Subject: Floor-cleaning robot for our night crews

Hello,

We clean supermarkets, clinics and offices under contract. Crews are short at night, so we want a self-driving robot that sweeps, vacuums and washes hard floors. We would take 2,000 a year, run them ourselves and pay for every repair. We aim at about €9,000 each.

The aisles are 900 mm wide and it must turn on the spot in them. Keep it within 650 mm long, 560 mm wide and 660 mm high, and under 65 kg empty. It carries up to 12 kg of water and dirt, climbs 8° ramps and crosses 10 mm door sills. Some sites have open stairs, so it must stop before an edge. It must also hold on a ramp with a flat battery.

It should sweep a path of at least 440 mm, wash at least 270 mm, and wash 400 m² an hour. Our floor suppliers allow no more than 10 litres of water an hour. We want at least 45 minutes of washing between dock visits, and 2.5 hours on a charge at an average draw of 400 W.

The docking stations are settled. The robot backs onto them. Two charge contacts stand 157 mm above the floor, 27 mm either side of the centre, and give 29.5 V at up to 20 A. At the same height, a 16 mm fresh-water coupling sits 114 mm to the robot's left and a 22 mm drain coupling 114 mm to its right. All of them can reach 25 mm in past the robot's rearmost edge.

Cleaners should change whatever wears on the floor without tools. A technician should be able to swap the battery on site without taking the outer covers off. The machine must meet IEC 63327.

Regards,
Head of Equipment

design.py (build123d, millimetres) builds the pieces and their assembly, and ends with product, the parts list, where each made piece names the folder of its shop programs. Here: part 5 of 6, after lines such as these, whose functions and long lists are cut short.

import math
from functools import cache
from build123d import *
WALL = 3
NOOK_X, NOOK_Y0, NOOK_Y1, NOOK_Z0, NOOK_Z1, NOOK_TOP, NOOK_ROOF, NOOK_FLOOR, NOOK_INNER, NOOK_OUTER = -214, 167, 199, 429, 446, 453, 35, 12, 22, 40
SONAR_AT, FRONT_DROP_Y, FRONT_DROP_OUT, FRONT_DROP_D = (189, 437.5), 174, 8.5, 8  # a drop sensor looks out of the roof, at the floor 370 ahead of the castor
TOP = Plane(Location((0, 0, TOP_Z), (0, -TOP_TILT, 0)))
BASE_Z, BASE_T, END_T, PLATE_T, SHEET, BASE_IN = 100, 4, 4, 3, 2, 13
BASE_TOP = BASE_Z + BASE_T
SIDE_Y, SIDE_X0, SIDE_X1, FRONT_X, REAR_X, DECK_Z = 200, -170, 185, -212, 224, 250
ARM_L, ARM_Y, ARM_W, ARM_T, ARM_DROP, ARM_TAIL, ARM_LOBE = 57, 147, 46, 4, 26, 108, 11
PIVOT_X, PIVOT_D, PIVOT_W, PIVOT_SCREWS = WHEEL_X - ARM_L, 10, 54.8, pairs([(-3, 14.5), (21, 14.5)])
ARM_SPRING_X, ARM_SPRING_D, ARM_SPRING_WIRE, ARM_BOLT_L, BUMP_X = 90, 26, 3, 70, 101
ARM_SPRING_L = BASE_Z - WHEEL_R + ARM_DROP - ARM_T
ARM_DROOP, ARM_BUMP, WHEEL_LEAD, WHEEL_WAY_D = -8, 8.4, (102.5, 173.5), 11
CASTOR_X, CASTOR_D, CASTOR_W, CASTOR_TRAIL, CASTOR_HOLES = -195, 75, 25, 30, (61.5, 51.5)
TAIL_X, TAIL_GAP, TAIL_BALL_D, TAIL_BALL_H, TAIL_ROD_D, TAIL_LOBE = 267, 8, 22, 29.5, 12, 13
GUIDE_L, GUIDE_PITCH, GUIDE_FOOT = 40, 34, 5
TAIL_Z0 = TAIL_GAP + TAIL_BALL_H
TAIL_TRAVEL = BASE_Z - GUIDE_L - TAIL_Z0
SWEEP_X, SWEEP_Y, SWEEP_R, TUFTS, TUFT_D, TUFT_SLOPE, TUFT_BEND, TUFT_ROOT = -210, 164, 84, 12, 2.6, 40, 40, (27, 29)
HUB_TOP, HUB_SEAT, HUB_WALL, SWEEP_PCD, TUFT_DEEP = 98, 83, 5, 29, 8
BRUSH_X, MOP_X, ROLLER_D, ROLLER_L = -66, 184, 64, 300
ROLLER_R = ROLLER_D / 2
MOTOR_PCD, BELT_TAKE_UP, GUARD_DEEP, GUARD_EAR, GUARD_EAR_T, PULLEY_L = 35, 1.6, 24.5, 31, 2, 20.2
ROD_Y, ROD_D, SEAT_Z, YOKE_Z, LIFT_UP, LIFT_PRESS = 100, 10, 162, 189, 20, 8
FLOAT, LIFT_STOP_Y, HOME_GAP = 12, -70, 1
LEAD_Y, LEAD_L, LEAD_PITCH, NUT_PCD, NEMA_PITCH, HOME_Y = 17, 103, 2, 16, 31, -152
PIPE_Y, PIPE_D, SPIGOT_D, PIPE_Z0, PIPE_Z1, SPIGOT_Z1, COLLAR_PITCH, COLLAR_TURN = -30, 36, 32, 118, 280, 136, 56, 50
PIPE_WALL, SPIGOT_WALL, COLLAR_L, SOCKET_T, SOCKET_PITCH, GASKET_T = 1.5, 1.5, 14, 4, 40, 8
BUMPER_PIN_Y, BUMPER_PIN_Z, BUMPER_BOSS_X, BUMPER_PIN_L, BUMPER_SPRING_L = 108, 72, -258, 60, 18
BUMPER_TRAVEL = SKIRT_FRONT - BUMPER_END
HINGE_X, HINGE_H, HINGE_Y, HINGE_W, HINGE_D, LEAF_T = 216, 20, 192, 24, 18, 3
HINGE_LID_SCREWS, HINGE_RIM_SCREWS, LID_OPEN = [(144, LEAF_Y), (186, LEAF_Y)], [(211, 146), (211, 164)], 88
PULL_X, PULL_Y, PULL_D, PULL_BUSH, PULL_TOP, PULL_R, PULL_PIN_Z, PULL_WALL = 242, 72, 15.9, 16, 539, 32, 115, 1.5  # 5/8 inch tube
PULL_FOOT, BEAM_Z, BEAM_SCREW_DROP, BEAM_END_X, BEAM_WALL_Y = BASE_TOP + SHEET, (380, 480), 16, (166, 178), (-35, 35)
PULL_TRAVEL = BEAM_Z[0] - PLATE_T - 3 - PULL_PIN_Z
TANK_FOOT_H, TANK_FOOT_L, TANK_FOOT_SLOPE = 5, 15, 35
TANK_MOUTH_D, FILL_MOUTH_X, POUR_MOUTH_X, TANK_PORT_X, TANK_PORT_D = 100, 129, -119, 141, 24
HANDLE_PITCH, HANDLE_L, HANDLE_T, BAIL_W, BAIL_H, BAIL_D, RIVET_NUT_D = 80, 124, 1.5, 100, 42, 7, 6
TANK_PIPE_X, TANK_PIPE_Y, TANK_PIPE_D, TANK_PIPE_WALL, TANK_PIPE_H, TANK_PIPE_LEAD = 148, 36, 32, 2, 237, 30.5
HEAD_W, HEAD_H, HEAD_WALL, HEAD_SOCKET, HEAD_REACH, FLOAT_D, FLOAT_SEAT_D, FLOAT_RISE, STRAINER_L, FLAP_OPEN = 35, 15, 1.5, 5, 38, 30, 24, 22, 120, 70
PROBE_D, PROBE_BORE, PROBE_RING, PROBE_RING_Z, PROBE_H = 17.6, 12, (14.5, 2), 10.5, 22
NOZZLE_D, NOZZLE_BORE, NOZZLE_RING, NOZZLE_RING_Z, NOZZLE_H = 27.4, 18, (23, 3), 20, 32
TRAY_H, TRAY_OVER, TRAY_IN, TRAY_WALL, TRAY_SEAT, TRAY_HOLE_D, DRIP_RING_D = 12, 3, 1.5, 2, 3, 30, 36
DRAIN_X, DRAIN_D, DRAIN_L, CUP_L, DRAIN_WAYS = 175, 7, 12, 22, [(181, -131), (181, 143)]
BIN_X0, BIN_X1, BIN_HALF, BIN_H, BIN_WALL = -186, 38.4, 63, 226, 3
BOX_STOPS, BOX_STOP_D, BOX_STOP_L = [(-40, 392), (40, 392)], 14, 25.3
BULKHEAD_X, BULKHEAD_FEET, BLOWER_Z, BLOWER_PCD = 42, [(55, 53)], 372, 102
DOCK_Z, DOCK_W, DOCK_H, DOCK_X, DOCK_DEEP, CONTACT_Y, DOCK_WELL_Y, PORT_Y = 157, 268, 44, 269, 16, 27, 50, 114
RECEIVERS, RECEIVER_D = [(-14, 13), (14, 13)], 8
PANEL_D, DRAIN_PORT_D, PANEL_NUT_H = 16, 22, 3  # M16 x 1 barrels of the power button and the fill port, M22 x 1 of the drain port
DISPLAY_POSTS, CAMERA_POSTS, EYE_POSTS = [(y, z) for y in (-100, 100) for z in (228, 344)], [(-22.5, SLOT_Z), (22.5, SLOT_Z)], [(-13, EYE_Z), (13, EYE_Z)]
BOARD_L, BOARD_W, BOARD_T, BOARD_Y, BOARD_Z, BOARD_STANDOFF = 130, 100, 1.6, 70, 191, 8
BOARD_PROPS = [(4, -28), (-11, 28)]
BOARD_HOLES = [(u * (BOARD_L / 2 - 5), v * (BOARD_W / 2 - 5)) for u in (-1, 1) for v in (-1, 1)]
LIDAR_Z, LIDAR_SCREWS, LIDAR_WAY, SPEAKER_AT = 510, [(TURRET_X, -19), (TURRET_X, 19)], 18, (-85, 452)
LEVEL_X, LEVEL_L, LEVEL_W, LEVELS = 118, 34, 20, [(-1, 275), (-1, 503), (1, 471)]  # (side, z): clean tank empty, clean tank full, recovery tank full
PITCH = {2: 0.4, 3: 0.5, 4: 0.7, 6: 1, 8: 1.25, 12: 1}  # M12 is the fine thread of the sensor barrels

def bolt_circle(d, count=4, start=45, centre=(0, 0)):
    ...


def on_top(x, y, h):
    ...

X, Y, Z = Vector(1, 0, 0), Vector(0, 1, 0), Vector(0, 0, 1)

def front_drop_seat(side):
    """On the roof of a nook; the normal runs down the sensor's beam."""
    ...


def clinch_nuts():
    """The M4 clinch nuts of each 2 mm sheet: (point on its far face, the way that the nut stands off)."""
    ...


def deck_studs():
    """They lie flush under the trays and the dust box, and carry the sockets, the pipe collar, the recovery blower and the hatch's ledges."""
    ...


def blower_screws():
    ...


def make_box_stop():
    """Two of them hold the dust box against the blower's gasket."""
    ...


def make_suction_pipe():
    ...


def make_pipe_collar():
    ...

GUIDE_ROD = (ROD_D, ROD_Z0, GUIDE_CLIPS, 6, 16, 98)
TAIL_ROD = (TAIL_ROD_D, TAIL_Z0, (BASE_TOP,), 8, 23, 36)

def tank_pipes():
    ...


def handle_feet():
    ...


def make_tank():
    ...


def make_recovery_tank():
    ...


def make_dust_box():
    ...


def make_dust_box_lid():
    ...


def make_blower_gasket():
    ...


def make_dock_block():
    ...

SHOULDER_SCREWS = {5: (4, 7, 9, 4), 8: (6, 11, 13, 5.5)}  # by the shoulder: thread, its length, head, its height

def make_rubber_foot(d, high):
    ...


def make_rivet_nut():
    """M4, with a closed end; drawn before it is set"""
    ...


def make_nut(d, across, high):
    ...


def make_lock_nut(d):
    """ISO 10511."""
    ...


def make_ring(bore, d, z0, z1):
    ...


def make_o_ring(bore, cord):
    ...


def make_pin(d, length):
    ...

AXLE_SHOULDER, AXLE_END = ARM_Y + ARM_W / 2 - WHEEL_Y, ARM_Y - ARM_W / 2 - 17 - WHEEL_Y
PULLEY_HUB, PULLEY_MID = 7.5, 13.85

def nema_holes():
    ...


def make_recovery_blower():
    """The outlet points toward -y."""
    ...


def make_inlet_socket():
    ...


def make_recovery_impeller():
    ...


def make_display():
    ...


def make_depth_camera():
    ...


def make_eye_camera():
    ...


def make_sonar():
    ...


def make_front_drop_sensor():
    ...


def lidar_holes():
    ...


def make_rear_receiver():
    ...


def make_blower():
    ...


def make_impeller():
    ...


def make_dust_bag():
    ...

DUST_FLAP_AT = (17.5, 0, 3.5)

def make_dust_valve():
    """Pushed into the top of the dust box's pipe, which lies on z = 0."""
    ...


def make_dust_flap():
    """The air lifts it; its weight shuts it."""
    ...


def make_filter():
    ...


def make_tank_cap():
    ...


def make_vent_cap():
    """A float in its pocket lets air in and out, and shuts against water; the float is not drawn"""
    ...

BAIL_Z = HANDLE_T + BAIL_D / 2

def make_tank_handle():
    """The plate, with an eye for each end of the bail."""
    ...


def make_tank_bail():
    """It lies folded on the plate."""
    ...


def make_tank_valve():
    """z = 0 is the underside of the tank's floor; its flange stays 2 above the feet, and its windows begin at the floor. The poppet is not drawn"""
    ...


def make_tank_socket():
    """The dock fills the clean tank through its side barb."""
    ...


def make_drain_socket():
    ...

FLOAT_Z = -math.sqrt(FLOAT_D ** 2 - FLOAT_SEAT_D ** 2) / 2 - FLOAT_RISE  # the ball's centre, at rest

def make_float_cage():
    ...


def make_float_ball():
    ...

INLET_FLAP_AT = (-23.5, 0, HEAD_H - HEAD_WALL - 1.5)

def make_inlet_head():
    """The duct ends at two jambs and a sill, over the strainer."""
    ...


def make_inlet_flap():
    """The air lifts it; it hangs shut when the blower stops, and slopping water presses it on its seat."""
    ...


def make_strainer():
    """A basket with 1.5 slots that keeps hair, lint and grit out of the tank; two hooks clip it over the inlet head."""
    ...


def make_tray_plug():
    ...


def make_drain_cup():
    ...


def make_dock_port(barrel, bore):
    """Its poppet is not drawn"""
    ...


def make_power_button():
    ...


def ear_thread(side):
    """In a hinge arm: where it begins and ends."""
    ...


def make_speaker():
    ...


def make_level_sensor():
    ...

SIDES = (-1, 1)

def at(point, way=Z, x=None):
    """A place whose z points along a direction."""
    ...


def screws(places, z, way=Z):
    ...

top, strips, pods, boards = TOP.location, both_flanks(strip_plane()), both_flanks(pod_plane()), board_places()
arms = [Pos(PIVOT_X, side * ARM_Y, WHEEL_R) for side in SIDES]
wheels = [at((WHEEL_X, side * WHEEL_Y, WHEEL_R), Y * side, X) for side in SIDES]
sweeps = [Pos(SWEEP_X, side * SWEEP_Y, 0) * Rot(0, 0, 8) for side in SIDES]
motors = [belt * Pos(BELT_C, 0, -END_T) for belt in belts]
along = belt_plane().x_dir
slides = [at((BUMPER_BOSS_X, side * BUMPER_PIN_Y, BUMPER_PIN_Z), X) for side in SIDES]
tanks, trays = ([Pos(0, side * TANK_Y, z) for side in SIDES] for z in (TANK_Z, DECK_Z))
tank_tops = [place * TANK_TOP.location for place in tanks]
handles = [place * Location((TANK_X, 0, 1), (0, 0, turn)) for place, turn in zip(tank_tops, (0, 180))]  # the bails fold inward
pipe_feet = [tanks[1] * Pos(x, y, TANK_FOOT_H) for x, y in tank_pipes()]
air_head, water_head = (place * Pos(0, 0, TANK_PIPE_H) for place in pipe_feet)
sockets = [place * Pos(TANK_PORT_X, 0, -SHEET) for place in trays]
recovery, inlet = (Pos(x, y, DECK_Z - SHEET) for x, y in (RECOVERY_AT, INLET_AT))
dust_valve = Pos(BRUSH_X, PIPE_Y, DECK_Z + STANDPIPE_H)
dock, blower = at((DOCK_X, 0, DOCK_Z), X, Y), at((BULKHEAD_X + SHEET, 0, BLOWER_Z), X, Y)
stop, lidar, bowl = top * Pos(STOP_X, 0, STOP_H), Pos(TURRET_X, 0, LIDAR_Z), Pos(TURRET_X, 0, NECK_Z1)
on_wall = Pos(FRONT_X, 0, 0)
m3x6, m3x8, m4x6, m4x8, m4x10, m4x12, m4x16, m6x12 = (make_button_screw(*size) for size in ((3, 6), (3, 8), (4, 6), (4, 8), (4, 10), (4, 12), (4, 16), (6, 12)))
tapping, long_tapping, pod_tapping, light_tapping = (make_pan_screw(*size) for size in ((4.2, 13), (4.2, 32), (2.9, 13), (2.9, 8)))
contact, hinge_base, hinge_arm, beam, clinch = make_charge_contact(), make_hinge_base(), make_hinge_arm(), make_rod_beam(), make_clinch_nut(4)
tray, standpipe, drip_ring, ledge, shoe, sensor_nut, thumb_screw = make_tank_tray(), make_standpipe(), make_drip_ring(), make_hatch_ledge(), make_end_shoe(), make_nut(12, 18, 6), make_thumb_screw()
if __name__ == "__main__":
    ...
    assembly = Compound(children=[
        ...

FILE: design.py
        *[place * Pos(u, v, -BOARD_STANDOFF) * make_ring(3, 4.2, 0, BOARD_STANDOFF) for place in boards for u, v in BOARD_HOLES],  # Standoff
        *[place * Pos(u, v, BOARD_T) * m3x6 for place in boards for u, v in BOARD_HOLES],  # Board screw
        *[boards[1] * at((u, v, SHEET - BOARD_STANDOFF), -Z) * make_rubber_foot(8, BOARD_STANDOFF - SHEET) for u, v in BOARD_PROPS],  # Board prop
        on_wall * make_display(),  # Display-1
        on_wall * make_depth_camera(),  # Depth camera-1
        on_wall * make_eye_camera(),  # Front camera-1
        *[at((FRONT_X + SHEET, y, z), X) * m3x6 for y, z in DISPLAY_POSTS + CAMERA_POSTS + EYE_POSTS],  # Sensor screw
        *[at((NOOK_X, side * SONAR_AT[0], SONAR_AT[1]), -X) * make_sonar() for side in SIDES],  # Ultrasonic sensor
        *[front_drop_seat(side).location * make_front_drop_sensor() for side in SIDES],  # Front drop sensor
        at((REAR_X - SHEET, *SPEAKER_AT), -X) * make_speaker(),  # Speaker-1
        *[at((LEVEL_X, side * (SIDE_Y - SHEET), z), Y * -side, X) * make_level_sensor() for side, z in LEVELS],  # Level sensor

        tanks[0] * make_tank(),  # Tank-1
        tanks[1] * make_recovery_tank(),  # Recovery tank-1

        tank_tops[0] * Pos(FILL_MOUTH_X, 0, 0) * make_vent_cap(),  # Vent cap-1
        *[tank_tops[1] * Pos(x, 0, 0) * make_tank_cap() for x in (POUR_MOUTH_X, FILL_MOUTH_X)],  # Tank cap
        *[place * Pos(TANK_PORT_X, 0, TANK_FOOT_H) * make_tank_valve() for place in tanks],  # Tank valve
        *[place * standpipe for place in pipe_feet],  # Standpipe
        air_head * make_float_cage(),  # Float cage-1
        air_head * Pos(-HEAD_REACH, 0, FLOAT_Z) * make_float_ball(),  # Float ball-1
        water_head * make_inlet_head(),  # Inlet head-1
        water_head * make_inlet_flap(),  # Inlet flap-1
        water_head * make_strainer(),  # Strainer-1
        *[place * Pos(x, y, 0) * make_rivet_nut() for place in tank_tops for x, y in handle_feet()],  # Handle nut
        *[place * make_tank_handle() for place in handles],  # Tank handle
        *[place * make_tank_bail() for place in handles],  # Tank bail
        *[place * Pos(x, y, 1 + HANDLE_T) * m4x12 for place in tank_tops for x, y in handle_feet()],  # Handle screw
        *[place * tray for place in trays],  # Tank tray
        *[place * Pos(0, 0, SHEET + TRAY_WALL) * drip_ring for place in (*sockets, recovery, inlet)],  # Drip ring
        *[trays[0] * Pos(x, y, TRAY_WALL) * make_tray_plug() for x, y in tank_pipes()],  # Tray plug
        *[place * Pos(DRAIN_X, 0, -SHEET) * make_drain_cup() for place in trays],  # Drain cup
        sockets[0] * make_tank_socket(),  # Tank socket-1
        sockets[1] * make_drain_socket(),  # Drain socket-1
        *[place * Pos(0, 0, PROBE_RING_Z) * make_o_ring(*PROBE_RING) for place in sockets],  # Probe ring
        inlet * make_inlet_socket(),  # Inlet socket-1
        *[place * Pos(0, 0, NOZZLE_RING_Z) * make_o_ring(*NOZZLE_RING) for place in (recovery, inlet)],  # Spigot ring
        recovery * make_recovery_blower(),  # Recovery blower-1
        recovery * make_recovery_impeller(),  # Recovery impeller-1
        *[place * make_pin(3, 12) for place in screws(deck_studs(), DECK_Z, -Z)],  # Deck stud
        *[place * make_lock_nut(3) for place in screws(deck_studs(), DECK_Z - SHEET - SOCKET_T, -Z)],  # Socket nut
        at((BRUSH_X, PIPE_Y, DECK_Z - SHEET), -Z, X.rotate(Axis.Z, COLLAR_TURN)) * make_pipe_collar(),  # Pipe collar-1
        Pos(BRUSH_X, PIPE_Y, 0) * make_suction_pipe(),  # Suction pipe-1
        Pos(0, 0, DECK_Z) * make_dust_box(),  # Dust box-1
        *[at((FRONT_X + SHEET, y, z), X) * make_box_stop() for y, z in BOX_STOPS],  # Box stop
        *[at((FRONT_X, y, z), -X) * tapping for y, z in BOX_STOPS],  # Box stop screw
        Pos(0, 0, DECK_Z) * make_dust_bag(),  # Dust bag-1
        dust_valve * make_dust_valve(),  # Dust valve-1
        dust_valve * make_dust_flap(),  # Dust flap-1
        at((BIN_X1 - 2, 0, BLOWER_Z), X) * make_filter(),  # Filter-1
        Pos(0, 0, DECK_Z + BIN_H) * make_dust_box_lid(),  # Dust box lid-1
        blower * make_blower(),  # Blower-1
        blower * make_impeller(),  # Impeller-1
        *[at(point, -X) * m4x8 for point in blower_screws()],  # Blower screw
        at((BULKHEAD_X, 0, BLOWER_Z), -X) * make_blower_gasket(),  # Blower gasket-1
        dock * make_dock_block(),  # Dock block-1
        *[at((REAR_X + WALL, side * DOCK_WELL_Y, DOCK_Z), X) * m4x8 for side in SIDES],  # Dock screw
        *[dock * Pos(side * CONTACT_Y, 0, 0) * contact for side in SIDES],  # Charge contact
        *[dock * Pos(side * CONTACT_Y, 0, -WALL - 1.6) * make_ring(6.4, 18, 0, 1.6) for side in SIDES],  # Contact washer
        *[dock * Pos(side * CONTACT_Y, 0, -WALL - 1.6 - 5.2) * make_nut(6, 10, 5.2) for side in SIDES],  # Contact nut
        *[dock * Pos(side * CONTACT_Y, 0, -WALL - 1.6 - 5.2 - 3.2) * make_nut(6, 10, 3.2) for side in SIDES],  # Lug nut
        dock * Pos(-PORT_Y, 0, 0) * make_dock_port(PANEL_D, 4),  # Dock port-1
        dock * Pos(PORT_Y, 0, 0) * make_dock_port(DRAIN_PORT_D, PROBE_BORE),  # Drain port-1
        *[dock * Pos(x, y, 0) * make_rear_receiver() for x, y in RECEIVERS],  # Rear receiver
        dock * make_power_button(),  # Power button-1
        *[dock * Pos(x, 0, -WALL - PANEL_NUT_H) * make_nut(PANEL_D, 19, PANEL_NUT_H) for x in (-PORT_Y, 0)],  # Panel nut
        dock * Location((PORT_Y, 0, -WALL - PANEL_NUT_H), (0, 0, 30)) * make_nut(DRAIN_PORT_D, 27, PANEL_NUT_H),  # Drain nut-1
    ])

    SILVER, GLOSS, GRAPHITE, COAT = "#b9b9c3 paint", "#101013 plastic", "#38373d plastic", "#2a2b2e paint"
    STEEL, STAINLESS = "mild steel S235", "stainless steel 304"

    def made(material, finish, *names, **more):
        return {name: {"folder": name.lower().replace(" ", "_"), "material": material, "finish": finish, **more} for name in names}

    def standard(size, *names, finish="stainless steel"):
        return {name: {"bought": size, "finish": finish} for name in names}

    def bought(what, *parts, **more):
        """parts: (name, material, finish, grams) and, if it has any, its threads."""
        return {name: {"bought": what, "material": material, "finish": finish, "grams": grams, **({"threads": threads[0]} if threads else {}), **more} for name, material, finish, grams, *threads in parts}

    def thread(d, start, end, male=False, pitch=None):
        return {"male": male, "d": d, "pitch": pitch or {**PITCH, 12: 1.75}[d], "from": list(start), "to": list(end)}

    def face_threads(d, places, deep):
        return [thread(d, (x, y, 0), (x, y, -deep)) for x, y in places]

    def shoulder_threads(d):
        size, long = SHOULDER_SCREWS[d][:2]
        return [thread(size, (0, 0, 0), (0, 0, -long), True)]

    def post_threads(places):
        return [thread(3, (0, y, z), (-6, y, z)) for y, z in places]

    def copies(name, first, last=None, step=1):
        """copies("Pin", 3) is Pin-1 to Pin-3; copies("Pin", 3, 4) is Pin-3 and Pin-4."""
        return [f"{name}-{k}" for k in (range(first, last + 1, step) if last else range(1, first + 1))]

    def each(k, *names):
        return [f"{name}-{k}" for name in names]

    def put(names, way=None, travel=30, **more):
        return {"put": [names] if isinstance(names, str) else names, **({"from": list(way), "travel": travel} if way is not None else {}), **more}

    def group(name, steps, way=None, travel=30, **more):
        return [{"group": name, "steps": steps}, put(f"@{name}", way, travel, **more)]

    nut_names = iter(copies("Clinch nut", sum(map(len, clinch_nuts().values()))))
    nuts = {sheet: [(next(nut_names), tuple(way)) for point, way in places] for sheet, places in clinch_nuts().items()}

    def with_nuts(sheet):
        """The steps that lay a sheet down and press its clinch nuts in, one side at a time."""
        return [put(f"{sheet}-1"), *[put([name for name, own in nuts[sheet] if own == way], way, 4) for way in dict.fromkeys(way for name, way in nuts[sheet])]]

    def hinge(name, on, moves, point, axis, **more):
        return {"name": name, "type": "hinge", "on": on, "moves": moves, "at": list(point), "axis": list(axis), **more}

    def slide(name, on, moves, point, axis, low, high, **more):
        return {**hinge(name, on, moves, point, axis, **more), "type": "slide", "range": [low, high]}

    def drive(joint, fixed, moving, rated, peak, speed, brake=False):
        return {"joint": joint, "by": [fixed, moving], "rated": rated, "peak": peak, "speed": speed, "brake": brake}

    # Machine screws have a locking patch on their thread.
    pieces = {
        **made("structural steel S355", COAT, "Base plate"),
        **made(STEEL, COAT, "Left frame", "Right frame", "Front wall", "Rear wall", "Deck", "Battery hatch", "Hatch ledge", "Bulkhead", "Bumper bracket", "Rod beam", "Pivot bracket", "Wheel arm"),
        **made(STAINLESS, "stainless steel", "Yoke", "Squeegee clamp", "Scraper", "Drip tube", "Axle spacer", "Load spring", "Mop spring", "Tail spring", "Bumper spring"),
        **made(STAINLESS, COAT, "Brush drive plate", "Brush idle plate", "Mop drive plate", "Mop idle plate"),
        **made("stainless steel 303", "stainless steel", "Pivot pin", "Drive stub", "Idle stub"),
        **made("hardened shaft steel", "steel", "Guide rod", threads=[thread(GUIDE_ROD[3], (0, 0, 0), (0, 0, GUIDE_ROD[4]))]),  # h6, hard chromed as sold
        **made("stainless steel 303", "stainless steel", "Tail rod", threads=[thread(TAIL_ROD[3], (0, 0, 0), (0, 0, TAIL_ROD[4]))]),
        **made("aluminium 6063-T6", "black anodised aluminium", "Brush hood", "Mop hood", "Pull rod"),
        **made("aluminium 6063-T6", "aluminium", "Spigot", "Suction pipe", "Pickup"),
        **made("spring steel", COAT, "Arm spring"),
        **made("brass C360", "nickel", "Charge contact", threads=[thread(6, (0, 0, -2), (0, 0, -14), True)]),
        **made("ABS", SILVER, "Left shell", "Right shell", "Rear shell", "Front trim", "Pod"),
        **made("ABS", "#dcdce2 paint", "Lid", "Rear cover", "Turret cap"),
        **made("ABS", GLOSS, "Front shell", "Turret bowl"),
        **made("ABS", GRAPHITE, "Bumper", "Left skirt", "Right skirt", "Rear skirt", "Brow", "Rear rim", "Turret collar", "Belt guard", "Pipe collar", "Dust box lid", "Tank tray"),
        **made("ABS", "#7d8288 plastic", "Dust box"),
        **made("PC-ABS V0", GRAPHITE, "Dock block"),
        **made("acrylic", "#17171b plastic", "Face window", "Pod window", "Pod inlay"),
        **made("PC", "#5fd3e6 plastic", "Light lens"),
        **made("PA6-GF30", "#2b2a2e plastic", "End block", "Side brush hub"),
        **made("acetal (POM)", "white plastic", "Guide bush", "Box stop"),
        **made("HDPE", "#dfe6ea plastic", "Tank", "Recovery tank", "Standpipe"),
        **made("rubber EPDM", "black rubber", "Front lip", "Rear lip", "Squeegee lip", "Squeegee blade", "End shoe", "Drip ring"),
        **made("foam", "#303030 rubber", "Blower gasket", "Switch pad"),
        **made("FR4", "green", "Power board", "Control board", "Light board"),
        **standard("ISO7380 M3x6", "Lidar screw", "Turret screw", "Board screw", "Sensor screw"),
        **standard("ISO7380 M3x8", "Gear motor screw", "Nut screw", "Lift screw"),
        **standard("ISO7380 M3x10", "Ear screw"),
        **standard("ISO7380 M4x6", "Guard screw"),
        **standard("ISO7380 M4x8", "Frame screw", "Deck screw", "Beam screw", "Rear screw", "Rim screw", "Pivot screw", "Battery screw", "Bracket screw", "Unit screw", "Computer screw", "Blower screw", "Dock screw", "Hatch screw"),
        **standard("ISO7380 M4x10", "Block screw", "Motor screw", "Guide screw"),
        **bought("knurled thumb screw M4 x 10, neck 8 x 46", ("Hub screw", STAINLESS, "stainless steel", 24, [thread(4, (0, 0, 0), (0, 0, -10), True)])),
        **standard("ISO7380 M4x12", "Hinge screw", "Tongue screw", "Handle screw"),
        **standard("ISO7380 M6x12", "Castor screw"),
        **standard("ISO10642 M6x16", "Rod screw"),
        **standard("ISO7045 M2x10", "Switch screw"),
        **standard("ISO4026 M4x4", "Set screw"),
        **standard("TAPPING 4.2x13", "Shell screw", "Lid screw", "Box stop screw", "Cover screw", "Hood screw"),
        **standard("TAPPING 4.2x32", "Trim screw"),
        **standard("TAPPING 2.9x13", "Pod screw"),
        **standard("TAPPING 2.9x8", "Light screw"),
        **standard("ISO7040 M12", "Axle nut"),
        **standard("ISO7040 M6", "Droop nut"),
        **bought("knurled nut M4, 12 x 5", ("Blade nut", STAINLESS, "stainless steel", 4, [thread(4, (0, 0, 0), (0, 0, 5))])),
        **standard("ISO4035 M6", "Lug nut"),
        **standard("CLINCH M4", "Clinch nut", finish="zinc steel"),
        **standard("CLINCH M6", "Castor nut", finish="zinc steel"),
        **standard("ISO4035 M12x1", "Sensor nut"),
        **standard("ISO4032 M6", "Contact nut"),
        **standard("ISO10511 M3", "Socket nut"),
        **standard("STUD M3x12", "Deck stud"),
        **standard("DIN6799 8", "Pivot clip", "Rod clip"),
        **standard("DIN6799 9", "Tail clip"),
        **standard("MAGNET 12x3", "Skirt magnet", finish="nickel"),
        **standard("ISO2338 4x8", "Plug pin"),
        **bought("ball bearing 608-2RS, 8 x 22 x 7, stainless, with lip seals", ("Bearing outer ring", "stainless steel 420", "stainless steel", 9), ("Bearing inner ring", "stainless steel 420", "stainless steel", 3)),
        **standard("STANDOFF M3x8", "Standoff"),
        **standard("INSERT M6x8", "Bumper insert", finish="brass"),
        **standard("FOOT 10x3", "Bump stop", finish="black rubber"),
        **standard("ORING 14.5x2", "Probe ring", finish="black rubber"),  # EPDM, with silicone grease
        **standard("ORING 23x3", "Spigot ring", finish="black rubber"),
        **standard("FOOT 8x6", "Board prop", finish="black rubber"),
        **standard("FOOT 12x5.5", "Lift stop", finish="black rubber"),
        # Spring pins are drawn solid, at the size of their holes
        **bought("slotted spring pin ISO 8752 3 x 26", *[(name, "stainless spring steel 301", "stainless steel", 1) for name in ("Dog pin", "Shoe pin")]),
        **bought("slotted spring pin ISO 8752 4 x 24", ("Pull rod pin", "stainless spring steel 301", "stainless steel", 1.7)),
        **bought("slotted spring pin ISO 8752 4 x 16", ("Plate pin", "stainless spring steel 301", "stainless steel", 1.1)),
        **bought("ball castor with stem 22, M8 x 20, nylon ball, 20 kg", ("Tail ball", STAINLESS, "stainless steel", 120, [thread(8, (0, 0, 0), (0, 0, 20), True)])),  # ball and cup drawn as one
        **bought("linear ball bush 10 x 19 x 55, long, piloted oval flange, stainless, sealed, 588 N", ("Linear bush", "stainless steel 420", "stainless steel", 85)),
        **bought("rubber grommet for an 11 mm hole, 4 mm sheet", ("Wheel grommet", "rubber", "black rubber", 1)),
        **bought("flanged plain bush 10 x 12 x 15, plastic", ("Spring seat", "acetal", "grey plastic", 1)),
        **bought("shoulder screw 8 x 70, M6", ("Droop bolt", STAINLESS, "stainless steel", 33, shoulder_threads(8))),
        **bought("shoulder screw 8 x 60, M6", ("Bumper pin", STAINLESS, "stainless steel", 30, shoulder_threads(8))),
        **bought("shoulder screw 5 x 3, M4", ("Skirt screw", STAINLESS, "stainless steel", 3, shoulder_threads(5))),
        **bought("knurled thumb screw M4 x 10", *[(name, STAINLESS, "stainless steel", 8, [thread(4, (0, 0, 0), (0, 0, -10), True)]) for name in ("Thumb screw", "Plate screw")]),
        **bought("knurled thumb screw M4 x 6", ("Bulkhead screw", STAINLESS, "stainless steel", 7.5, [thread(4, (0, 0, 0), (0, 0, -6), True)])),
        **bought("knurled thumb screw M4 x 10, low, head 16 x 3.5", ("End screw", STAINLESS, "stainless steel", 6, [thread(4, (0, 0, 0), (0, 0, -10), True)])),
        **bought("blind rivet nut M4, flat head, closed end, for a wall of 3 to 5, stainless", ("Handle nut", STAINLESS, "stainless steel", 2.2, [thread(4, (0, 0, -5), (0, 0, -13))])),
        **bought("folding bail handle 100 x 42 on a plate, stainless, 300 N", ("Tank handle", STAINLESS, "stainless steel", 54), ("Tank bail", STAINLESS, "stainless steel", 60)),
        **bought("battery plug, touch-proof, latching, two poles of 50 A and four signal pins", ("Battery plug", "PA6", "#e06a1c plastic", 45)),
        **bought("spacer sleeve 8 x 4.5 x 20", ("Trim spacer", "aluminium", "aluminium", 2)),
        **bought("flanged plain bush 10 x 12 x 5, plastic", ("Arm bush", "acetal", "grey plastic", 0.5)),
        **bought("flanged plain bush 16 x 18 x 9, plastic", ("Pull rod bush", "acetal", "grey plastic", 1)),
        **bought("large washer ISO7093 M6, 18 x 1.6", ("Contact washer", STAINLESS, "stainless steel", 2.8)),
        **bought("panel nut M16 x 1, 19 across flats", ("Panel nut", "brass", "nickel", 2.8, [thread(PANEL_D, (0, 0, 0), (0, 0, PANEL_NUT_H), False, 1)])),
        **bought("panel nut M22 x 1, 27 across flats", ("Drain nut", "brass", "nickel", 6, [thread(DRAIN_PORT_D, (0, 0, 0), (0, 0, PANEL_NUT_H), False, 1)])),
        **bought("rubber grommet for a 24 mm hole, 2 mm sheet", ("Drain grommet", "rubber", "black rubber", 2.5)),
        **bought("rubber grommet for a 14 mm hole, 4 mm sheet", ("Base grommet", "rubber", "black rubber", 1)),
        **bought("rubber grommet for a 24 mm hole, 4 mm sheet", ("Hose grommet", "rubber", "black rubber", 3)),
        **bought("rubber grommet for a 20 mm hole, 2 mm sheet", ("Grommet", "rubber", "black rubber", 2)),
        **bought("brushless hub motor 140 mm, 24 V, 100 W, 5 N m, with Hall sensors, 1024-line encoder and spring-applied brake 8 N m, 24 V 14 W", ("Hub brake", "steel and copper", "steel", 690), ("Hub stator", "steel and copper", "steel", 1100, [thread(12, (0, 0, AXLE_END), (0, 0, AXLE_END + 19), True)]), ("Hub rotor", "aluminium", "#45444b paint", 1020), ("Tyre", "rubber", "black rubber", 240)),
        **bought("swivel castor, top plate 77 x 67 for M6, 75 x 25 polyurethane, 75 kg", ("Castor plate", "zinc steel", "zinc steel", 153), ("Castor fork", "zinc steel", "zinc steel", 194), ("Castor wheel", "rubber", "#303034 rubber", 87)),
        **bought("planetary gear motor 36 mm, 27:1, 24 V, 200 rpm, 0.9 N m, with resettable fuse, shaft tapped M4", ("Side brush motor", "steel and zinc", "zinc steel", 367, face_threads(3, bolt_circle(SWEEP_PCD), 8)), ("Side brush shaft", "steel C45", "steel", 11, [thread(4, (0, 0, BASE_TOP - HUB_SEAT), (0, 0, BASE_TOP - HUB_SEAT - 10))])),
        **bought("nylon bristle tuft 2.5 x 75", ("Tuft", "PA6", "black plastic", 0.3), flexible=True),  # a bundle of 0.3 mm filaments drawn as one rod
        **bought("brushless motor 42 mm with built-in driver, 24 V, 75 W, 2400 rpm, 0.3 N m", ("Brush motor", "steel and aluminium", "black paint", 720, face_threads(4, bolt_circle(MOTOR_PCD), 8)), ("Brush motor shaft", "steel C45", "steel", 14)),
        **bought("planetary gear motor 42 mm, 8:1, 24 V, 50 W, 700 rpm, 0.7 N m, with thermal cut-out", ("Mop motor", "steel and zinc", "zinc steel", 640, face_threads(4, bolt_circle(MOTOR_PCD), 8)), ("Mop motor shaft", "steel C45", "steel", 14)),
        **bought("timing pulley HTD 3M, 40 teeth, 9 mm belt, bore 8", ("Roller pulley", "aluminium 6061", "aluminium", 38, [thread(4, (4, 0, PULLEY_HUB / 2), (8, 0, PULLEY_HUB / 2))])),
        **bought("timing pulley HTD 3M, 20 teeth, 9 mm belt, bore 8", ("Motor pulley", "aluminium 6061", "aluminium", 10, [thread(4, (4, 0, PULLEY_HUB / 2), (8, 0, PULLEY_HUB / 2))])),
        **bought("timing belt round-tooth 3 mm, 9 wide, endless, 225 long, 75 teeth", ("Belt", "rubber", "black rubber", 4.4), flexible=True),
        **bought("roller brush 64 x 300, nylon rows on a PP core", ("Brush roller", "PP", "#8c2a24 plastic", 330)),
        **bought("microfibre mop roller 64 x 300", ("Mop roller", "felt", "#cfd6dc plastic", 310)),
        **bought("lead screw stepper motor 17 x 34, Tr8 x 2, 103 long, 1.3 A", ("Lift motor", "laminated steel", "black paint", 214, face_threads(3, nema_holes(), 4.5)), ("Lead screw", STAINLESS, "steel", 43, [thread(8, (0, 0, 3), (0, 0, LEAD_L), True, LEAD_PITCH)]), ("Lead nut", "brass", "brass", 14, [thread(8, (0, 0, 0), (0, 0, 15), False, LEAD_PITCH)])),
        **bought("inductive proximity sensor M12 x 1, 4 mm, 24 V", ("Home sensor", "brass", "nickel", 25, [thread(12, (0, 0, 0), (0, 0, 36), True, 1)])),
        **bought("infrared distance sensor M12 x 1, 24 V", ("Drop sensor", "ABS", "black plastic", 15, [thread(12, (0, 0, 0), (0, 0, 36), True, 1)])),
        **bought("laser time-of-flight distance sensor, 1 m, 10 ms, 24 V, switching output", ("Front drop sensor", "ABS", "black plastic", 6)),
        **bought("subminiature microswitch with lever, 20 x 10, 5 A", ("Bumper switch", "PBT", "black plastic", 2)),
        **bought("subminiature microswitch with lever, 20 x 10, 5 A", ("Switch lever", "stainless spring steel 301", "stainless steel", 0.2), flexible=True),
        **bought("lithium iron phosphate battery 25.6 V 40 Ah, with protection board, thermistor, coulomb-counting gauge on CAN and a 50 A socket", ("Battery", "ABS", "#23456e plastic", 9600)),
        **bought("DC contactor 24 V coil, 60 A", ("Contactor", "PBT", "black plastic", 190)),
        **bought("bolt-down fuse 40 A in its holder", ("Main fuse", "PA6", "#a82820 plastic", 60)),
        **bought("two-channel hub motor driver 24 V, 2 x 15 A, CAN, with brake chopper and two holding-brake outputs", ("Wheel driver", "aluminium", "black anodised aluminium", 420)),
        **bought("fanless computer 12 V 18 W with Wi-Fi, 4G and inertial unit", ("Computer", "aluminium", "aluminium", 680)),
        **bought("brushless wet vacuum motor 45 mm with impeller and built-in driver, 24 V 140 W, 10 kPa, 16 L/s", ("Recovery blower", "PA6-GF30 and steel", "black plastic", 280), ("Recovery impeller", "PA6-GF30", "black plastic", 8)),
        **bought("peristaltic metering pump 24 V 5 W, 0.15 L/min", ("Metering pump", "PP", "#3a6ea5 plastic", 140)),
        **bought("solenoid water valve 24 V 3 W, normally shut", ("Water valve", "PP", "white plastic", 70)),
        **bought("display module 10.1 inch, 12 V 5 W", ("Display", "glass", "black plastic", 460, post_threads(DISPLAY_POSTS))),
        **bought("stereo depth camera 90 x 25 x 25, USB 5 V", ("Depth camera", "aluminium", "#26262e plastic", 80, post_threads(CAMERA_POSTS))),
        **bought("colour camera module, USB 5 V", ("Front camera", "ABS", "black plastic", 22, post_threads(EYE_POSTS))),
        **bought("time-of-flight depth camera 60 x 13, USB 5 V", ("Side camera", "ABS", "black plastic", 30)),
        **bought("sealed ultrasonic sensor 14 mm, 40 kHz, 5 V", ("Ultrasonic sensor", "ABS", "#2c2c30 plastic", 8)),
        **bought("360 degree lidar with brushless mirror motor, 12 V 3 W, 10 Hz", ("Lidar", "PC", "#17161b plastic", 170, [thread(3, (0, y, z), (0, y, z + 5 * way)) for y, z, way in lidar_holes()]), ("Lidar mirror", "aluminium", "chrome", 15)),
        **bought("infrared dock receiver 5 V", ("Dock receiver", "ABS", "#d0d0d4 plastic", 4)),
        **bought("infrared dock receiver 8 mm, 5 V", ("Rear receiver", "ABS", "black plastic", 1)),
        **bought("loudspeaker 50 mm, 8 ohm 3 W", ("Speaker", "ABS", "black plastic", 45)),
        **bought("capacitive level sensor 5 V, self-adhesive", ("Level sensor", "ABS", "white plastic", 6)),
        **bought("brushless vacuum motor with impeller and built-in driver, 24 V 250 W, 12 kPa", ("Blower", "aluminium", "zinc steel", 820, [thread(4, (x, y, 0), (x, y, 7)) for x, y in bolt_circle(BLOWER_PCD, 3, 90)]), ("Impeller", "aluminium", "aluminium", 70)),
        **bought("dust bag 3.2 L, nonwoven, with self-closing collar", ("Dust bag", "fabric", "white fabric", 40)),
        **bought("push-in flap valve for a 33 mm bore", ("Dust valve", "PP", "grey plastic", 2), ("Dust flap", "PP", "grey plastic", 0.9)),
        **bought("pleated fine filter 96 x 26 with rubber spigot", ("Filter", "rubber", "#e8e2cc plastic", 60)),
        **bought("dished tank bung 100 mm", ("Tank cap", "rubber EPDM", "#2f7fc0 plastic", 42)),
        **bought("dished tank bung 100 mm with float vent valve", ("Vent cap", "rubber EPDM", "#2f7fc0 plastic", 45)),
        **bought("spin-weld flush tank coupling 24 mm, self-closing, for an 18 mm probe", ("Tank valve", "HDPE", "white plastic", 7)),
        **bought("coupling probe 18 mm with strainer and two barbs for 6 mm hose", ("Tank socket", "acetal", "grey plastic", 17)),
        **bought("coupling probe 18 mm, 12 mm bore, with barb", ("Drain socket", "acetal", "grey plastic", 16)),
        **bought("panel spigot for a 28 mm bore, with 45 degree swivel elbow and 16 mm barb", ("Inlet socket", "PP", "grey plastic", 13)),
        **bought("float shut-off of a wet vacuum, for 32 mm pipe", ("Float cage", "PP", "grey plastic", 12), ("Float ball", "PP", "#e8a020 plastic", 3)),  # the ball is hollow; drawn solid
        **bought("inlet elbow with non-return flap, for 32 mm pipe", ("Inlet head", "PP", "grey plastic", 9), ("Inlet flap", "PP", "grey plastic", 0.9)),
        **bought("clip-on strainer basket 35 x 35 x 120 with 1.5 slots", ("Strainer", "PP", "#e8a020 plastic", 19)),
        **bought("rubber blanking plug for a 30 mm hole, 2 mm sheet", ("Tray plug", "rubber EPDM", "black rubber", 4)),
        **bought("rubber drain cup 17 mm, for 8 mm hose", ("Drain cup", "rubber EPDM", "black rubber", 1.5)),
        **bought("push-in elbow 6 mm with barb", ("Drip elbow", "acetal", "#2f7fc0 plastic", 3)),
        **bought("self-closing panel water coupling 16 mm", ("Dock port", "acetal", "white plastic", 9, [thread(PANEL_D, (0, 0, -1), (0, 0, -13), True, 1)])),
        **bought("self-closing panel drain coupling 22 mm, 12 mm bore", ("Drain port", "acetal", "white plastic", 14, [thread(DRAIN_PORT_D, (0, 0, -1), (0, 0, -13), True, 1)])),
        **bought("latching push switch 16 mm, 24 V 3 A", ("Power button", STAINLESS, "stainless steel", 14, [thread(PANEL_D, (0, 0, -1), (0, 0, -13), True, 1)])),
        **bought("emergency stop button 16 mm, 30 mm head, twist release, 2 NC", ("Stop button", "PA6", "black plastic", 5, [thread(16, (0, 0, -9.5), (0, 0, -0.5), True, 1)]), ("Stop head", "PA6", "#d01820 plastic", 6),
                 ("Stop nut", "PA6", "grey plastic", 1.5, [thread(16, (0, 0, -5.9), (0, 0, -2), False, 1)]), ("Stop contacts", "PA6", "grey plastic", 5)),
        # The hinges are made to order by a hinge maker; their friction cartridges are not drawn
        **bought("torque hinge with long leaf and stop, left, 2.2 N m", ("Left hinge base", "zinc", "black paint", 38), ("Left hinge arm", "zinc", "black paint", 48, [thread(3, *ear_thread(-1))])),
        **bought("torque hinge with long leaf and stop, right, 2.2 N m", ("Right hinge base", "zinc", "black paint", 38), ("Right hinge arm", "zinc", "black paint", 48, [thread(3, *ear_thread(1))])),
    }

    bodies = {
        "frame": ["Base plate-1"],
        "castor fork": ["Castor fork-1"], "castor wheel": ["Castor wheel-1"],
        "bumper": ["Bumper-1", *copies("Bumper insert", 2), *copies("Bumper pin", 2), *copies("Switch pad", 2)],
        "tail": ["Tail rod-1", "Tail ball-1", "Tail clip-1"],
        "lid": ["Lid-1", "Left hinge arm-1", "Right hinge arm-1", *copies("Lid screw", 4), *copies("Ear screw", 2)],
        "pull rod": ["Pull rod-1", *copies("Pull rod pin", 2)],
        "stop head": ["Stop head-1"], "lidar mirror": ["Lidar mirror-1"], "impeller": ["Impeller-1"], "recovery impeller": ["Recovery impeller-1"],
        "float": ["Float ball-1"], "inlet flap": ["Inlet flap-1"], "dust flap": ["Dust flap-1"], "left bail": ["Tank bail-1"], "right bail": ["Tank bail-2"],
    }
    joints = [
        hinge("castor swivel", "frame", "castor fork", (CASTOR_X, 0, BASE_Z), Z),
        hinge("castor wheel", "castor fork", "castor wheel", (CASTOR_X + CASTOR_TRAIL, 0, CASTOR_D / 2), -Y),
        slide("bumper", "frame", "bumper", (BUMPER_BOSS_X, 0, BUMPER_PIN_Z), X, 0, BUMPER_TRAVEL),  # it also swings 2 degrees in its slots
        slide("tail", "frame", "tail", (TAIL_X, 0, BASE_Z), Z, 0, TAIL_TRAVEL),
        hinge("lid", "frame", "lid", on_top(HINGE_X, 0, HINGE_H), Y, range=[0, LID_OPEN], holds_by=["Left hinge base-1", "Left hinge arm-1"]),
        slide("pull rod", "frame", "pull rod", (PULL_X, 0, BEAM_Z[1]), Z, 0, PULL_TRAVEL, holds_by="hand"),
        slide("stop button", "frame", "stop head", stop.position, -TOP.z_dir, 0, 4, holds_by=["Stop button-1", "Stop head-1"]),
        hinge("lidar", "frame", "lidar mirror", lidar.position, Z),
        hinge("blower", "frame", "impeller", blower.position, X),
        hinge("recovery blower", "frame", "recovery impeller", recovery.position, Z),
        slide("float", "frame", "float", (air_head * Pos(-HEAD_REACH, 0, FLOAT_Z)).position, Z, 0, FLOAT_RISE, holds_by="load"),
        hinge("inlet flap", "frame", "inlet flap", (water_head * Pos(INLET_FLAP_AT)).position, Y, range=[0, FLAP_OPEN], holds_by="load"),
        hinge("dust flap", "frame", "dust flap", (dust_valve * Pos(DUST_FLAP_AT)).position, Y, range=[0, FLAP_OPEN], holds_by="load"),
        *[hinge(name, "frame", name, (place * Pos(0, 0, BAIL_Z)).position, Plane(place).x_dir, range=[0, 180], after={"lid": LID_OPEN}, holds_by="hand") for name, place in zip(("left bail", "right bail"), handles)],
    ]
    stops = [
        {"joint": "bumper", "at": 0, "between": ["Bumper pin-1", "Bumper bracket-1"]}, {"joint": "bumper", "at": BUMPER_TRAVEL, "between": ["Bumper-1", "Left skirt-1"]},
        {"joint": "lid", "at": 0, "between": ["Lid-1", "Brow-1"]}, {"joint": "lid", "at": LID_OPEN, "between": ["Left hinge arm-1", "Left hinge base-1"]},  # the check stays come taut just before, and take a hand's push
        {"joint": "pull rod", "at": 0, "between": ["Pull rod-1", "Rear wall-1"]}, {"joint": "pull rod", "at": PULL_TRAVEL, "between": ["Pull rod pin-1", "Pull rod bush-1"]},
        {"joint": "tail", "at": 0, "between": ["Tail clip-1", "Base plate-1"]}, {"joint": "tail", "at": TAIL_TRAVEL, "between": ["Tail ball-1", "Guide bush-1"]},
        *[{"joint": f"{name} bail", "at": end, "between": each(k, "Tank bail", "Tank handle")} for k, name in ((1, "left"), (2, "right")) for end in (0, 180)],
        *[{"joint": "float", "at": end, "between": ["Float ball-1", "Float cage-1"]} for end in (0, FLOAT_RISE)],
        {"joint": "inlet flap", "at": 0, "between": ["Inlet flap-1", "Inlet head-1"]}, {"joint": "dust flap", "at": 0, "between": ["Dust flap-1", "Dust valve-1"]},
    ]
    drives = [drive("lidar", "Lidar-1", "Lidar mirror-1", 0.005, 0.01, 3600), drive("blower", "Blower-1", "Impeller-1", 0.1, 0.15, 120000), drive("recovery blower", "Recovery blower-1", "Recovery impeller-1", 0.016, 0.03, 390000)]
    springs = [{"copy": "Tail spring-1", "from": ["tail", [TAIL_X, 0, TAIL_Z0]], "to": ["frame", [TAIL_X, 0, BASE_Z - GUIDE_FOOT]]}]
    couples, wheel_steps, head_steps, roller_steps, lift_steps, flank_steps, tank_steps = [], [], [], [], [], [], []
    base_grommets = copies("Base grommet", 5) + copies("Wheel grommet", 2) + ["Hose grommet-1"]
    wall_grommets = ["Grommet-3", "Drain grommet-1"]
    joins = [
        ["Face window-1", "Front shell-1", "glue"], ["Turret collar-1", "Rear cover-1", "glue"], ["Turret cap-1", "Turret bowl-1", "snap"], ["Dock receiver-1", "Turret bowl-1", "glue"],
        ["Speaker-1", "Rear wall-1", "glue"], ["Suction pipe-1", "Pipe collar-1", "glue"], ["Blower gasket-1", "Bulkhead-1", "glue"],
        ["Dust box-1", "Deck-1", "rests"], ["Dust box lid-1", "Dust box-1", "rests"], ["Dust bag-1", "Dust box-1", "press"], ["Filter-1", "Dust box-1", "press"],
        ["Spigot-1", "Brush hood-1", "glue"], ["Front lip-1", "Brush hood-1", "press"], ["Rear lip-1", "Brush hood-1", "press"], ["Front lip-2", "Mop hood-1", "press"],  # the lips' hooks hold them in their slots
        ["Squeegee lip-1", "Mop hood-1", "press"], ["Scraper-1", "Mop hood-1", "glue"], ["Drip tube-1", "Mop hood-1", "glue"], ["Plug pin-1", "Drip tube-1", "glue"], ["Pickup-1", "Mop hood-1", "glue"],
        ["Drip elbow-1", "Drip tube-1", "press"],  # held by the fitting's collet and sealed by its O-ring
        *[join for k, end in ((1, "idle"), (2, "drive")) for pin in copies("Shoe pin", 2 * k - 1, 2 * k) for join in ([pin, f"Mop {end} plate-1", "press"], [f"End shoe-{k}", pin, "press"])], ["Dust valve-1", "Dust box-1", "press"],
        ["Vent cap-1", "Tank-1", "press"], *[[name, "Recovery tank-1", "press"] for name in copies("Tank cap", 2)], *[[name, "Recovery tank-1", "weld"] for name in copies("Standpipe", 2)],
        ["Float cage-1", "Standpipe-1", "snap"], ["Inlet head-1", "Standpipe-2", "snap"], ["Strainer-1", "Inlet head-1", "snap"], *[[name, "Tank tray-1", "press"] for name in copies("Tray plug", 2)],
        ["Battery plug-1", "Battery-1", "press"],  # held by its contacts' springs and its latch
        *[[name, "Dock block-1", "glue"] for name in copies("Rear receiver", 2)],
        *[join for name, skirt in zip(copies("Skirt magnet", 6), ("Left", "Left", "Right", "Right", "Rear", "Rear")) for join in ([name, f"{skirt} skirt-1", "glue"], [name, "Base plate-1", "magnet"])],
        *[[name, f"{'Left' if side < 0 else 'Right'} frame-1", "glue"] for name, (side, z) in zip(copies("Level sensor", len(LEVELS)), LEVELS)],
        *[[name, "Front wall-1", "glue"] for name in copies("Board prop", 2)],
        *[[name, f"{sheet}-1", "press"] for sheet in nuts for name, way in nuts[sheet]], *[[name, "Base plate-1", "press"] for name in copies("Castor nut", 4)], *[[name, "Deck-1", "press"] for name in copies("Deck stud", len(deck_studs()))],
        *[[name, "Front wall-1", "press"] for name in copies("Standoff", 8)], *[[f"Pull rod bush-{k}", f"Rod beam-{(k + 1) // 2}", "press"] for k in (1, 2, 3, 4)],
        *[[name, "Deck-1", "press"] for name in copies("Grommet", 2)], *[[name, "Rear wall-1", "press"] for name in wall_grommets], *[[name, "Base plate-1", "press"] for name in base_grommets],  # held by their two lips
        *[[f"Bearing outer ring-{k}", f"End block-{(k + 1) // 2}", "glue"] for k in range(1, 9)],
    ]

    for k, side, name in ((1, -1, "left"), (2, 1, "right")):
        out, hand, bushes, tufts = Y * side, name.capitalize(), copies("Arm bush", 2 * k - 1, 2 * k), copies("Tuft", TUFTS * (k - 1) + 1, TUFTS * k)
        bodies[f"{name} arm"] = [*each(k, "Wheel arm", "Hub stator", "Hub brake", "Axle spacer", "Axle nut"), *bushes]
        bodies[f"{name} wheel"] = each(k, "Hub rotor", "Tyre")
        bodies[f"{name} side brush"] = [*each(k, "Side brush shaft", "Side brush hub", "Hub screw"), *tufts]
        joints += [
            hinge(f"{name} arm", "frame", f"{name} arm", arms[k - 1].position, -Y, range=[ARM_DROOP, ARM_BUMP]),
            hinge(f"{name} wheel", f"{name} arm", f"{name} wheel", wheels[k - 1].position, -Y),
            hinge(f"{name} side brush", "frame", f"{name} side brush", sweeps[k - 1].position + Z * BASE_Z, Z * side),
        ]
        stops += [{"joint": f"{name} arm", "at": ARM_DROOP, "between": each(k, "Wheel arm", "Droop bolt")}, {"joint": f"{name} arm", "at": ARM_BUMP, "between": each(k, "Wheel arm", "Bump stop")}]
        drives += [drive(f"{name} wheel", *each(k, "Hub stator", "Hub rotor"), 5, 12, 655, brake=True), drive(f"{name} side brush", *each(k, "Side brush motor", "Side brush shaft"), 0.9, 2.5, 1200)]
        seat = (PIVOT_X + ARM_SPRING_X, side * ARM_Y)
        springs += [
            {"copy": f"Arm spring-{k}", "from": [f"{name} arm", [*seat, BASE_Z - ARM_SPRING_L]], "to": ["frame", [*seat, BASE_Z]]},
            {"copy": f"Bumper spring-{k}", "from": ["bumper", list(slides[k - 1].position)], "to": ["frame", list(slides[k - 1].position + X * BUMPER_SPRING_L)]},
        ]
        tank, handle_nuts, drip_rings = ("Tank-1", "Recovery tank-1")[k - 1], copies("Handle nut", 2 * k - 1, 2 * k), (["Drip ring-1"], copies("Drip ring", 2, 4))[k - 1]
        joins += [
            *[[bush, f"Wheel arm-{k}", "press"] for bush in bushes], *[[one, f"Side brush hub-{k}", "glue"] for one in tufts], [f"Tank valve-{k}", tank, "weld"],
            [f"Bump stop-{k}", "Base plate-1", "glue"], [f"Switch pad-{k}", "Bumper-1", "glue"], [f"Pull rod pin-{k}", "Pull rod-1", "press"],
            [f"Bumper insert-{k}", "Bumper-1", "press"],  # set hot; its knurl, 0.5 over the hole, is not drawn
            [*each(k, "Pod inlay", "Pod"), "glue"], [*each(k, "Pod window", "Pod"), "glue"], *[[one, "Front shell-1", "glue"] for one in each(k, "Ultrasonic sensor", "Front drop sensor")],
            *[[one, tank, "crimp"] for one in handle_nuts], [tank, f"Tank tray-{k}", "rests"], [f"Tank tray-{k}", "Deck-1", "rests"], *[[one, f"Tank tray-{k}", "glue"] for one in drip_rings], [f"Drain cup-{k}", "Deck-1", "glue"],
        ]
        by_mouth = lambda y: [[0, 0, HEAD_SOCKET + 0.5], [0, y, 0], [0, 0, 190]]
        fittings = [put("Vent cap-1", TOP.z_dir, 20)] if k == 1 else [
            put(copies("Standpipe", 2), -Z, 260), put(["Float cage-1", "Float ball-1"], path=by_mouth(TANK_PIPE_Y)),
            *group("inlet", [put(["Inlet head-1", "Inlet flap-1"]), put("Strainer-1", -Z, 22)], path=by_mouth(3 - TANK_PIPE_Y)), put(copies("Tank cap", 2), TOP.z_dir, 12)]
        tank_steps += [
            *group(f"tray {k}", [put(f"Tank tray-{k}"), put(drip_rings + copies("Tray plug", 2) * (k == 1), Z)], path=[[0, 0, (2.5, 35)[k - 1]], [0, -1.2 * side, 0], [0, 0, 300]]),
            *group(f"tank {k}", [put(tank), put(f"Tank valve-{k}", -Z, 25), put(handle_nuts, TOP.z_dir, 20), put(each(k, "Tank handle", "Tank bail"), TOP.z_dir), put(copies("Handle screw", 2 * k - 1, 2 * k), TOP.z_dir), *fittings], Z, 290),
        ]
        wheel_steps += [
            *group(f"{name} wheel", [put(f"Wheel arm-{k}"), put(bushes[0], -Y, 8), put(bushes[1], Y, 8), put(f"Axle spacer-{k}", Z), put(each(k, "Hub stator", "Hub brake", "Hub rotor", "Tyre"), out, 80), put(f"Axle nut-{k}", -out, 20)], -Z, 150),
            put(f"Pivot pin-{k}", -out, 62), put(f"Pivot clip-{k}", Z * -1, 14), put(f"Droop bolt-{k}", -Z, 85), put(f"Droop nut-{k}", Z, 10),
        ]
        inward = -(strips[k - 1] * Pos(0, 0, 1)).position + strips[k - 1].position
        flank_steps += [
            {"group": f"{name} pod", "steps": [put(f"Pod-{k}"), put(f"Pod window-{k}", inward, 22), put(f"Pod inlay-{k}", -inward, 5)]},
            *group(f"{name} flank", [put(f"{hand} shell-1"), put(f"@{name} pod", -inward), put(f"Side camera-{k}", inward), put(copies("Pod screw", 2 * k - 1, 2 * k), inward, 15), put(f"Light lens-{k}", inward, 15), put(f"Light board-{k}", inward), put(copies("Light screw", 2 * k - 1, 2 * k), inward, 10)], out, 60),
            put(copies("Shell screw", 4 * k + 1, 4 * k + 4), path=[[0, -60 * side, 0], [0, 0, 280]]),
        ]

    for k, name, x, sense in ((1, "brush", BRUSH_X, Y), (2, "mop", MOP_X, -Y)):  # the brush sweeps forward; the mop throws its water back to the squeegee
        kind, near, far, load_springs = name.capitalize(), 2 * k - 1, 2 * k, copies(("Load spring", "Mop spring")[k - 1], 2)
        own = ["Spigot-1", "Rear lip-1"] if name == "brush" else ["Scraper-1", "Squeegee lip-1", *copies("End shoe", 2), *copies("Shoe pin", 4), "Squeegee blade-1", "Squeegee clamp-1", *copies("Thumb screw", 4), *copies("End screw", 2), *copies("Blade nut", 2), "Drip tube-1", "Plug pin-1", "Drip elbow-1", "Pickup-1"]
        four, two = (lambda piece: copies(piece, 4 * k - 3, 4 * k)), (lambda piece: copies(piece, near, far))
        bodies[f"{name} yoke"] = [*each(k, "Yoke", "Lift motor"), *four("Lift screw")]
        bodies[f"{name} lead screw"] = [f"Lead screw-{k}"]
        bodies[f"{name} head"] = [*each(1, f"{kind} hood", f"{kind} drive plate", f"{kind} idle plate", f"{kind} motor"), *each(k, "Belt", "Belt guard", "Front lip"), *own, *four("Hood screw"), *two("Plate screw"), *two("Plate pin"),
                                  *two("End block"), *four("Bearing outer ring"), *two("Guard screw"), *two("Guide rod"), *two("Rod screw"), *four("Block screw"), *four("Motor screw"), *four("Rod clip"), *two("Spring seat")]
        bodies[f"{name} roller"] = [f"{kind} roller-1", *each(k, "Drive stub", "Idle stub", "Dog pin", "Roller pulley"), *four("Bearing inner ring"), f"Set screw-{near}"]
        bodies[f"{name} rotor"] = [f"{kind} motor shaft-1", f"Motor pulley-{k}", f"Set screw-{far}"]
        joints += [
            slide(f"{name} lift", "frame", f"{name} yoke", (x, LEAD_Y, YOKE_Z), Z, -LIFT_PRESS, LIFT_UP),
            hinge(f"{name} lead screw", f"{name} yoke", f"{name} lead screw", (x, LEAD_Y, YOKE_Z), Z),
            slide(f"{name} float", f"{name} yoke", f"{name} head", (x, 0, YOKE_Z), Z, 0, FLOAT),
            hinge(f"{name} roller", f"{name} head", f"{name} roller", (x, 0, ROLLER_R), sense),
            hinge(f"{name} rotor", f"{name} head", f"{name} rotor", motors[k - 1].position, sense),
        ]
        stops += [{"joint": f"{name} float", "at": 0, "between": [f"Rod clip-{4 * k}", f"Yoke-{k}"]}, {"joint": f"{name} float", "at": FLOAT, "between": [f"Spring seat-{far}", f"Yoke-{k}"]},
                  {"joint": f"{name} lift", "at": LIFT_UP, "between": [f"{kind} hood-1", f"Lift stop-{k}"]}, {"joint": f"{name} lift", "at": -LIFT_PRESS, "between": [f"Rod clip-{4 * k - 1}", f"Linear bush-{far}"]}]
        couples += [
            {"follows": f"{name} lead screw", "drive": f"{name} lift", "ratio": 360 / LEAD_PITCH, "between": each(k, "Lead screw", "Lead nut"), "unit": True},
            {"follows": f"{name} rotor", "drive": f"{name} roller", "between": each(k, "Motor pulley", "Roller pulley"), "belt": f"Belt-{k}"},
        ]
        drives += [drive(f"{name} lift", *each(k, "Lift motor", "Lead screw"), 120, 200, 8), drive(f"{name} roller", *each(1, f"{kind} motor", f"{kind} motor shaft"), *((0.57, 1.5, 7200) if name == "brush" else (1.3, 3, 2100)))]
        springs += [{"copy": spring, "from": [f"{name} head", [x, y, SEAT_Z + 1]], "to": [f"{name} yoke", [x, y, YOKE_Z]]} for spring, y in zip(load_springs, (-ROD_Y, ROD_Y))]
        rings = [list(pair) for pair in zip(four("Bearing outer ring"), four("Bearing inner ring"))]
        joins += [*[[f"{stub} stub-{k}", inner, "glue"] for stub, (outer, inner) in zip(("Drive", "Drive", "Idle", "Idle"), rings)], [*each(k, "Dog pin", "Drive stub"), "press"], [f"Lift stop-{k}", "Base plate-1", "glue"],
                  *[[pin, f"{kind} hood-1", "press"] for pin in two("Plate pin")]]
        extras = [put("Rear lip-1", -Y, 345), put("Spigot-1", Z, 12)] if name == "brush" else [
            put("Scraper-1", -Z, 45), put("Squeegee lip-1", -Y, 345), put("Pickup-1", Z, 45), *group("drip bar", [put("Drip tube-1"), put("Plug pin-1", Y, 10)], -Y, 345), put("Drip elbow-1", -Y, 12),
            put("Squeegee blade-1", X), put("Squeegee clamp-1", X), put(copies("Thumb screw", 4) + copies("End screw", 2), X, 14), put(copies("Blade nut", 2), -X, 8)]
        head_steps += [
            {"group": f"{name} drive block", "steps": [put(f"End block-{near}"), put(rings[1], Y, 15), put(rings[0], Y, 10), put(f"Drive stub-{k}", -Y, 45), put(f"Dog pin-{k}", along, 28)]},
            {"group": f"{name} drive end", "steps": [put(f"{kind} drive plate-1"), put(f"@{name} drive block", -Y), put(four("Block screw")[:2], -Y, 20), put(each(1, f"{kind} motor", f"{kind} motor shaft"), -Y), put(four("Motor screw"), Y, 12), *[put(copies("Shoe pin", 3, 4), Y), put("End shoe-2", Y)] * (k == 2)]},
            *group(f"{name} head", [
                put(f"{kind} hood-1"), put(f"Front lip-{k}", -Y, 345), put(two("Plate pin"), -Y, 15), *extras, put(two("Guide rod"), Z, 10), put(two("Rod screw"), -Z, 20),
                put(f"@{name} drive end", Y, 120), put(four("Hood screw"), Y, 15),
                *group(f"{name} belt", [put(f"Roller pulley-{k}"), put(f"Belt-{k}", in_place="wound"), put(f"Motor pulley-{k}", -along, 12)], Y), put(two("Set screw"), along, 6),  # the endless belt is laid over the pulleys
                put(f"Belt guard-{k}", Y), put(two("Guard screw"), Y, 8),
            ], -Z, 200),
        ]
        roller_steps += [  # as the user changes it: from the left, with the robot on its wheels
            {"group": f"{name} idle block", "steps": [put(f"End block-{far}"), put(rings[3], Y, 15), put(rings[2], Y, 10), put(f"Idle stub-{k}", Y, 20)]},
            put(f"{kind} roller-1", -Y, 420), *group(f"{name} idle end", [put(f"{kind} idle plate-1"), put(f"@{name} idle block", -Y, 45), put(four("Block screw")[2:], -Y, 20), *[put(copies("Shoe pin", 1, 2), -Y), put("End shoe-1", -Y)] * (k == 2)], -Y, 130), put(two("Plate screw"), -Y, 12),
        ]
        lift_steps += [
            put(four("Rod clip")[::2], -X, 14), put(two("Spring seat"), Z, 40), put(load_springs, Z, 40),
            *group(f"{name} lift", [put(f"Yoke-{k}"), put(each(k, "Lift motor", "Lead screw"), Z, 100), put(four("Lift screw"), -Z, 8)], Z, 420), put(four("Rod clip")[1::2], -X, 14),
        ]

    up, studs = TOP.z_dir, len(deck_studs())
    order = [
        put("Base plate-1"), put(copies("Castor nut", 4), Z, 5), put(copies("Linear bush", 4) + copies("Lead nut", 2), Z), put(copies("Guide screw", 8) + copies("Nut screw", 4), Z, 12),
        put("Guide bush-1", -Z), put(copies("Guide screw", 9, 10), -Z, 12),
        *group("tail", [put("Tail rod-1"), put("Tail ball-1", -Z, 25), put("Tail spring-1", Z, 85)], -Z, 85), put("Tail clip-1", -X, 14),
        put(copies("Home sensor", 2) + copies("Drop sensor", 4), Z), put(copies("Sensor nut", 6), Z, 45), put(base_grommets, Z, 8), put(copies("Skirt screw", 6), -Z, 10),
        put(["Castor plate-1", "Castor fork-1", "Castor wheel-1"], -Z), *[put(copies("Castor screw", k, 4, 2), path=[[0, 0, -14], [0, 50 * side, 0]]) for k, side in ((1, 1), (2, -1))],
        put(copies("Bump stop", 2) + copies("Lift stop", 2) + copies("Pivot bracket", 2) + copies("Bumper bracket", 2), -Z), put(copies("Pivot screw", 8) + copies("Bracket screw", 4), -Z, 10),
        *[put(each(k, "Bumper switch", "Switch lever"), -Z) for k in (1, 2)], put(copies("Switch screw", 4), -Z, 12),
        *[put(each(k, "Side brush motor", "Side brush shaft"), Z) for k in (1, 2)], put(copies("Gear motor screw", 8), -Z, 10),
        put(copies("Bumper spring", 2), -X), *group("bumper", [put("Bumper-1"), put(copies("Bumper insert", 2) + copies("Switch pad", 2), X, 10)], -X, 110), put(copies("Bumper pin", 2), X, 73),
        put(copies("Arm spring", 2), -Z), *wheel_steps, *head_steps,
        *group("front wall", [*with_nuts("Front wall"), put(copies("Box stop", 2) + copies("Board prop", 2), X), put(copies("Box stop screw", 2), -X, 15), put(copies("Standoff", 8), -X, 10), put(["Display-1", "Depth camera-1", "Front camera-1"], -X), put(copies("Sensor screw", 8), X, 8),
                              put(["Power board-1", "Control board-1"], X), put(copies("Board screw", 8), X, 8)], Z, 120),
        put(copies("Frame screw", 9, 12), -Z, 10), put(copies("Trim spacer", 2), -X), put("Front trim-1", -X, 100), put(copies("Trim screw", 2), path=[[60, 0, 0], [0, 0, 420]]),
        put(["Contactor-1", "Main fuse-1", "Wheel driver-1", "Metering pump-1", "Water valve-1"], Z, 420), put(copies("Unit screw", 10), Z, 420),
        *lift_steps,
        *group("left frame", with_nuts("Left frame"), Z, 420), *group("right frame", with_nuts("Right frame"), Z, 420), *[put(copies("Frame screw", k, 8, 2), path=[[0, 0, 10], [0, 40 * side, 0]]) for k, side in ((1, -1), (2, 1))],
        *group("deck", [*with_nuts("Deck"), put(copies("Grommet", 2), Z, 8), put(copies("Deck stud", studs), Z, 15), put(["Tank socket-1", "Drain socket-1", "Inlet socket-1", "Pipe collar-1", *copies("Hatch ledge", 2), *copies("Drain cup", 2)], -Z, 40),
                        put(["Recovery blower-1", "Recovery impeller-1"], -Z, 40), put(copies("Socket nut", studs), -Z, 8), put(copies("Probe ring", 2) + copies("Spigot ring", 2), Z, 20)], path=[[0, 0, 30], [480, 0, 0]]),
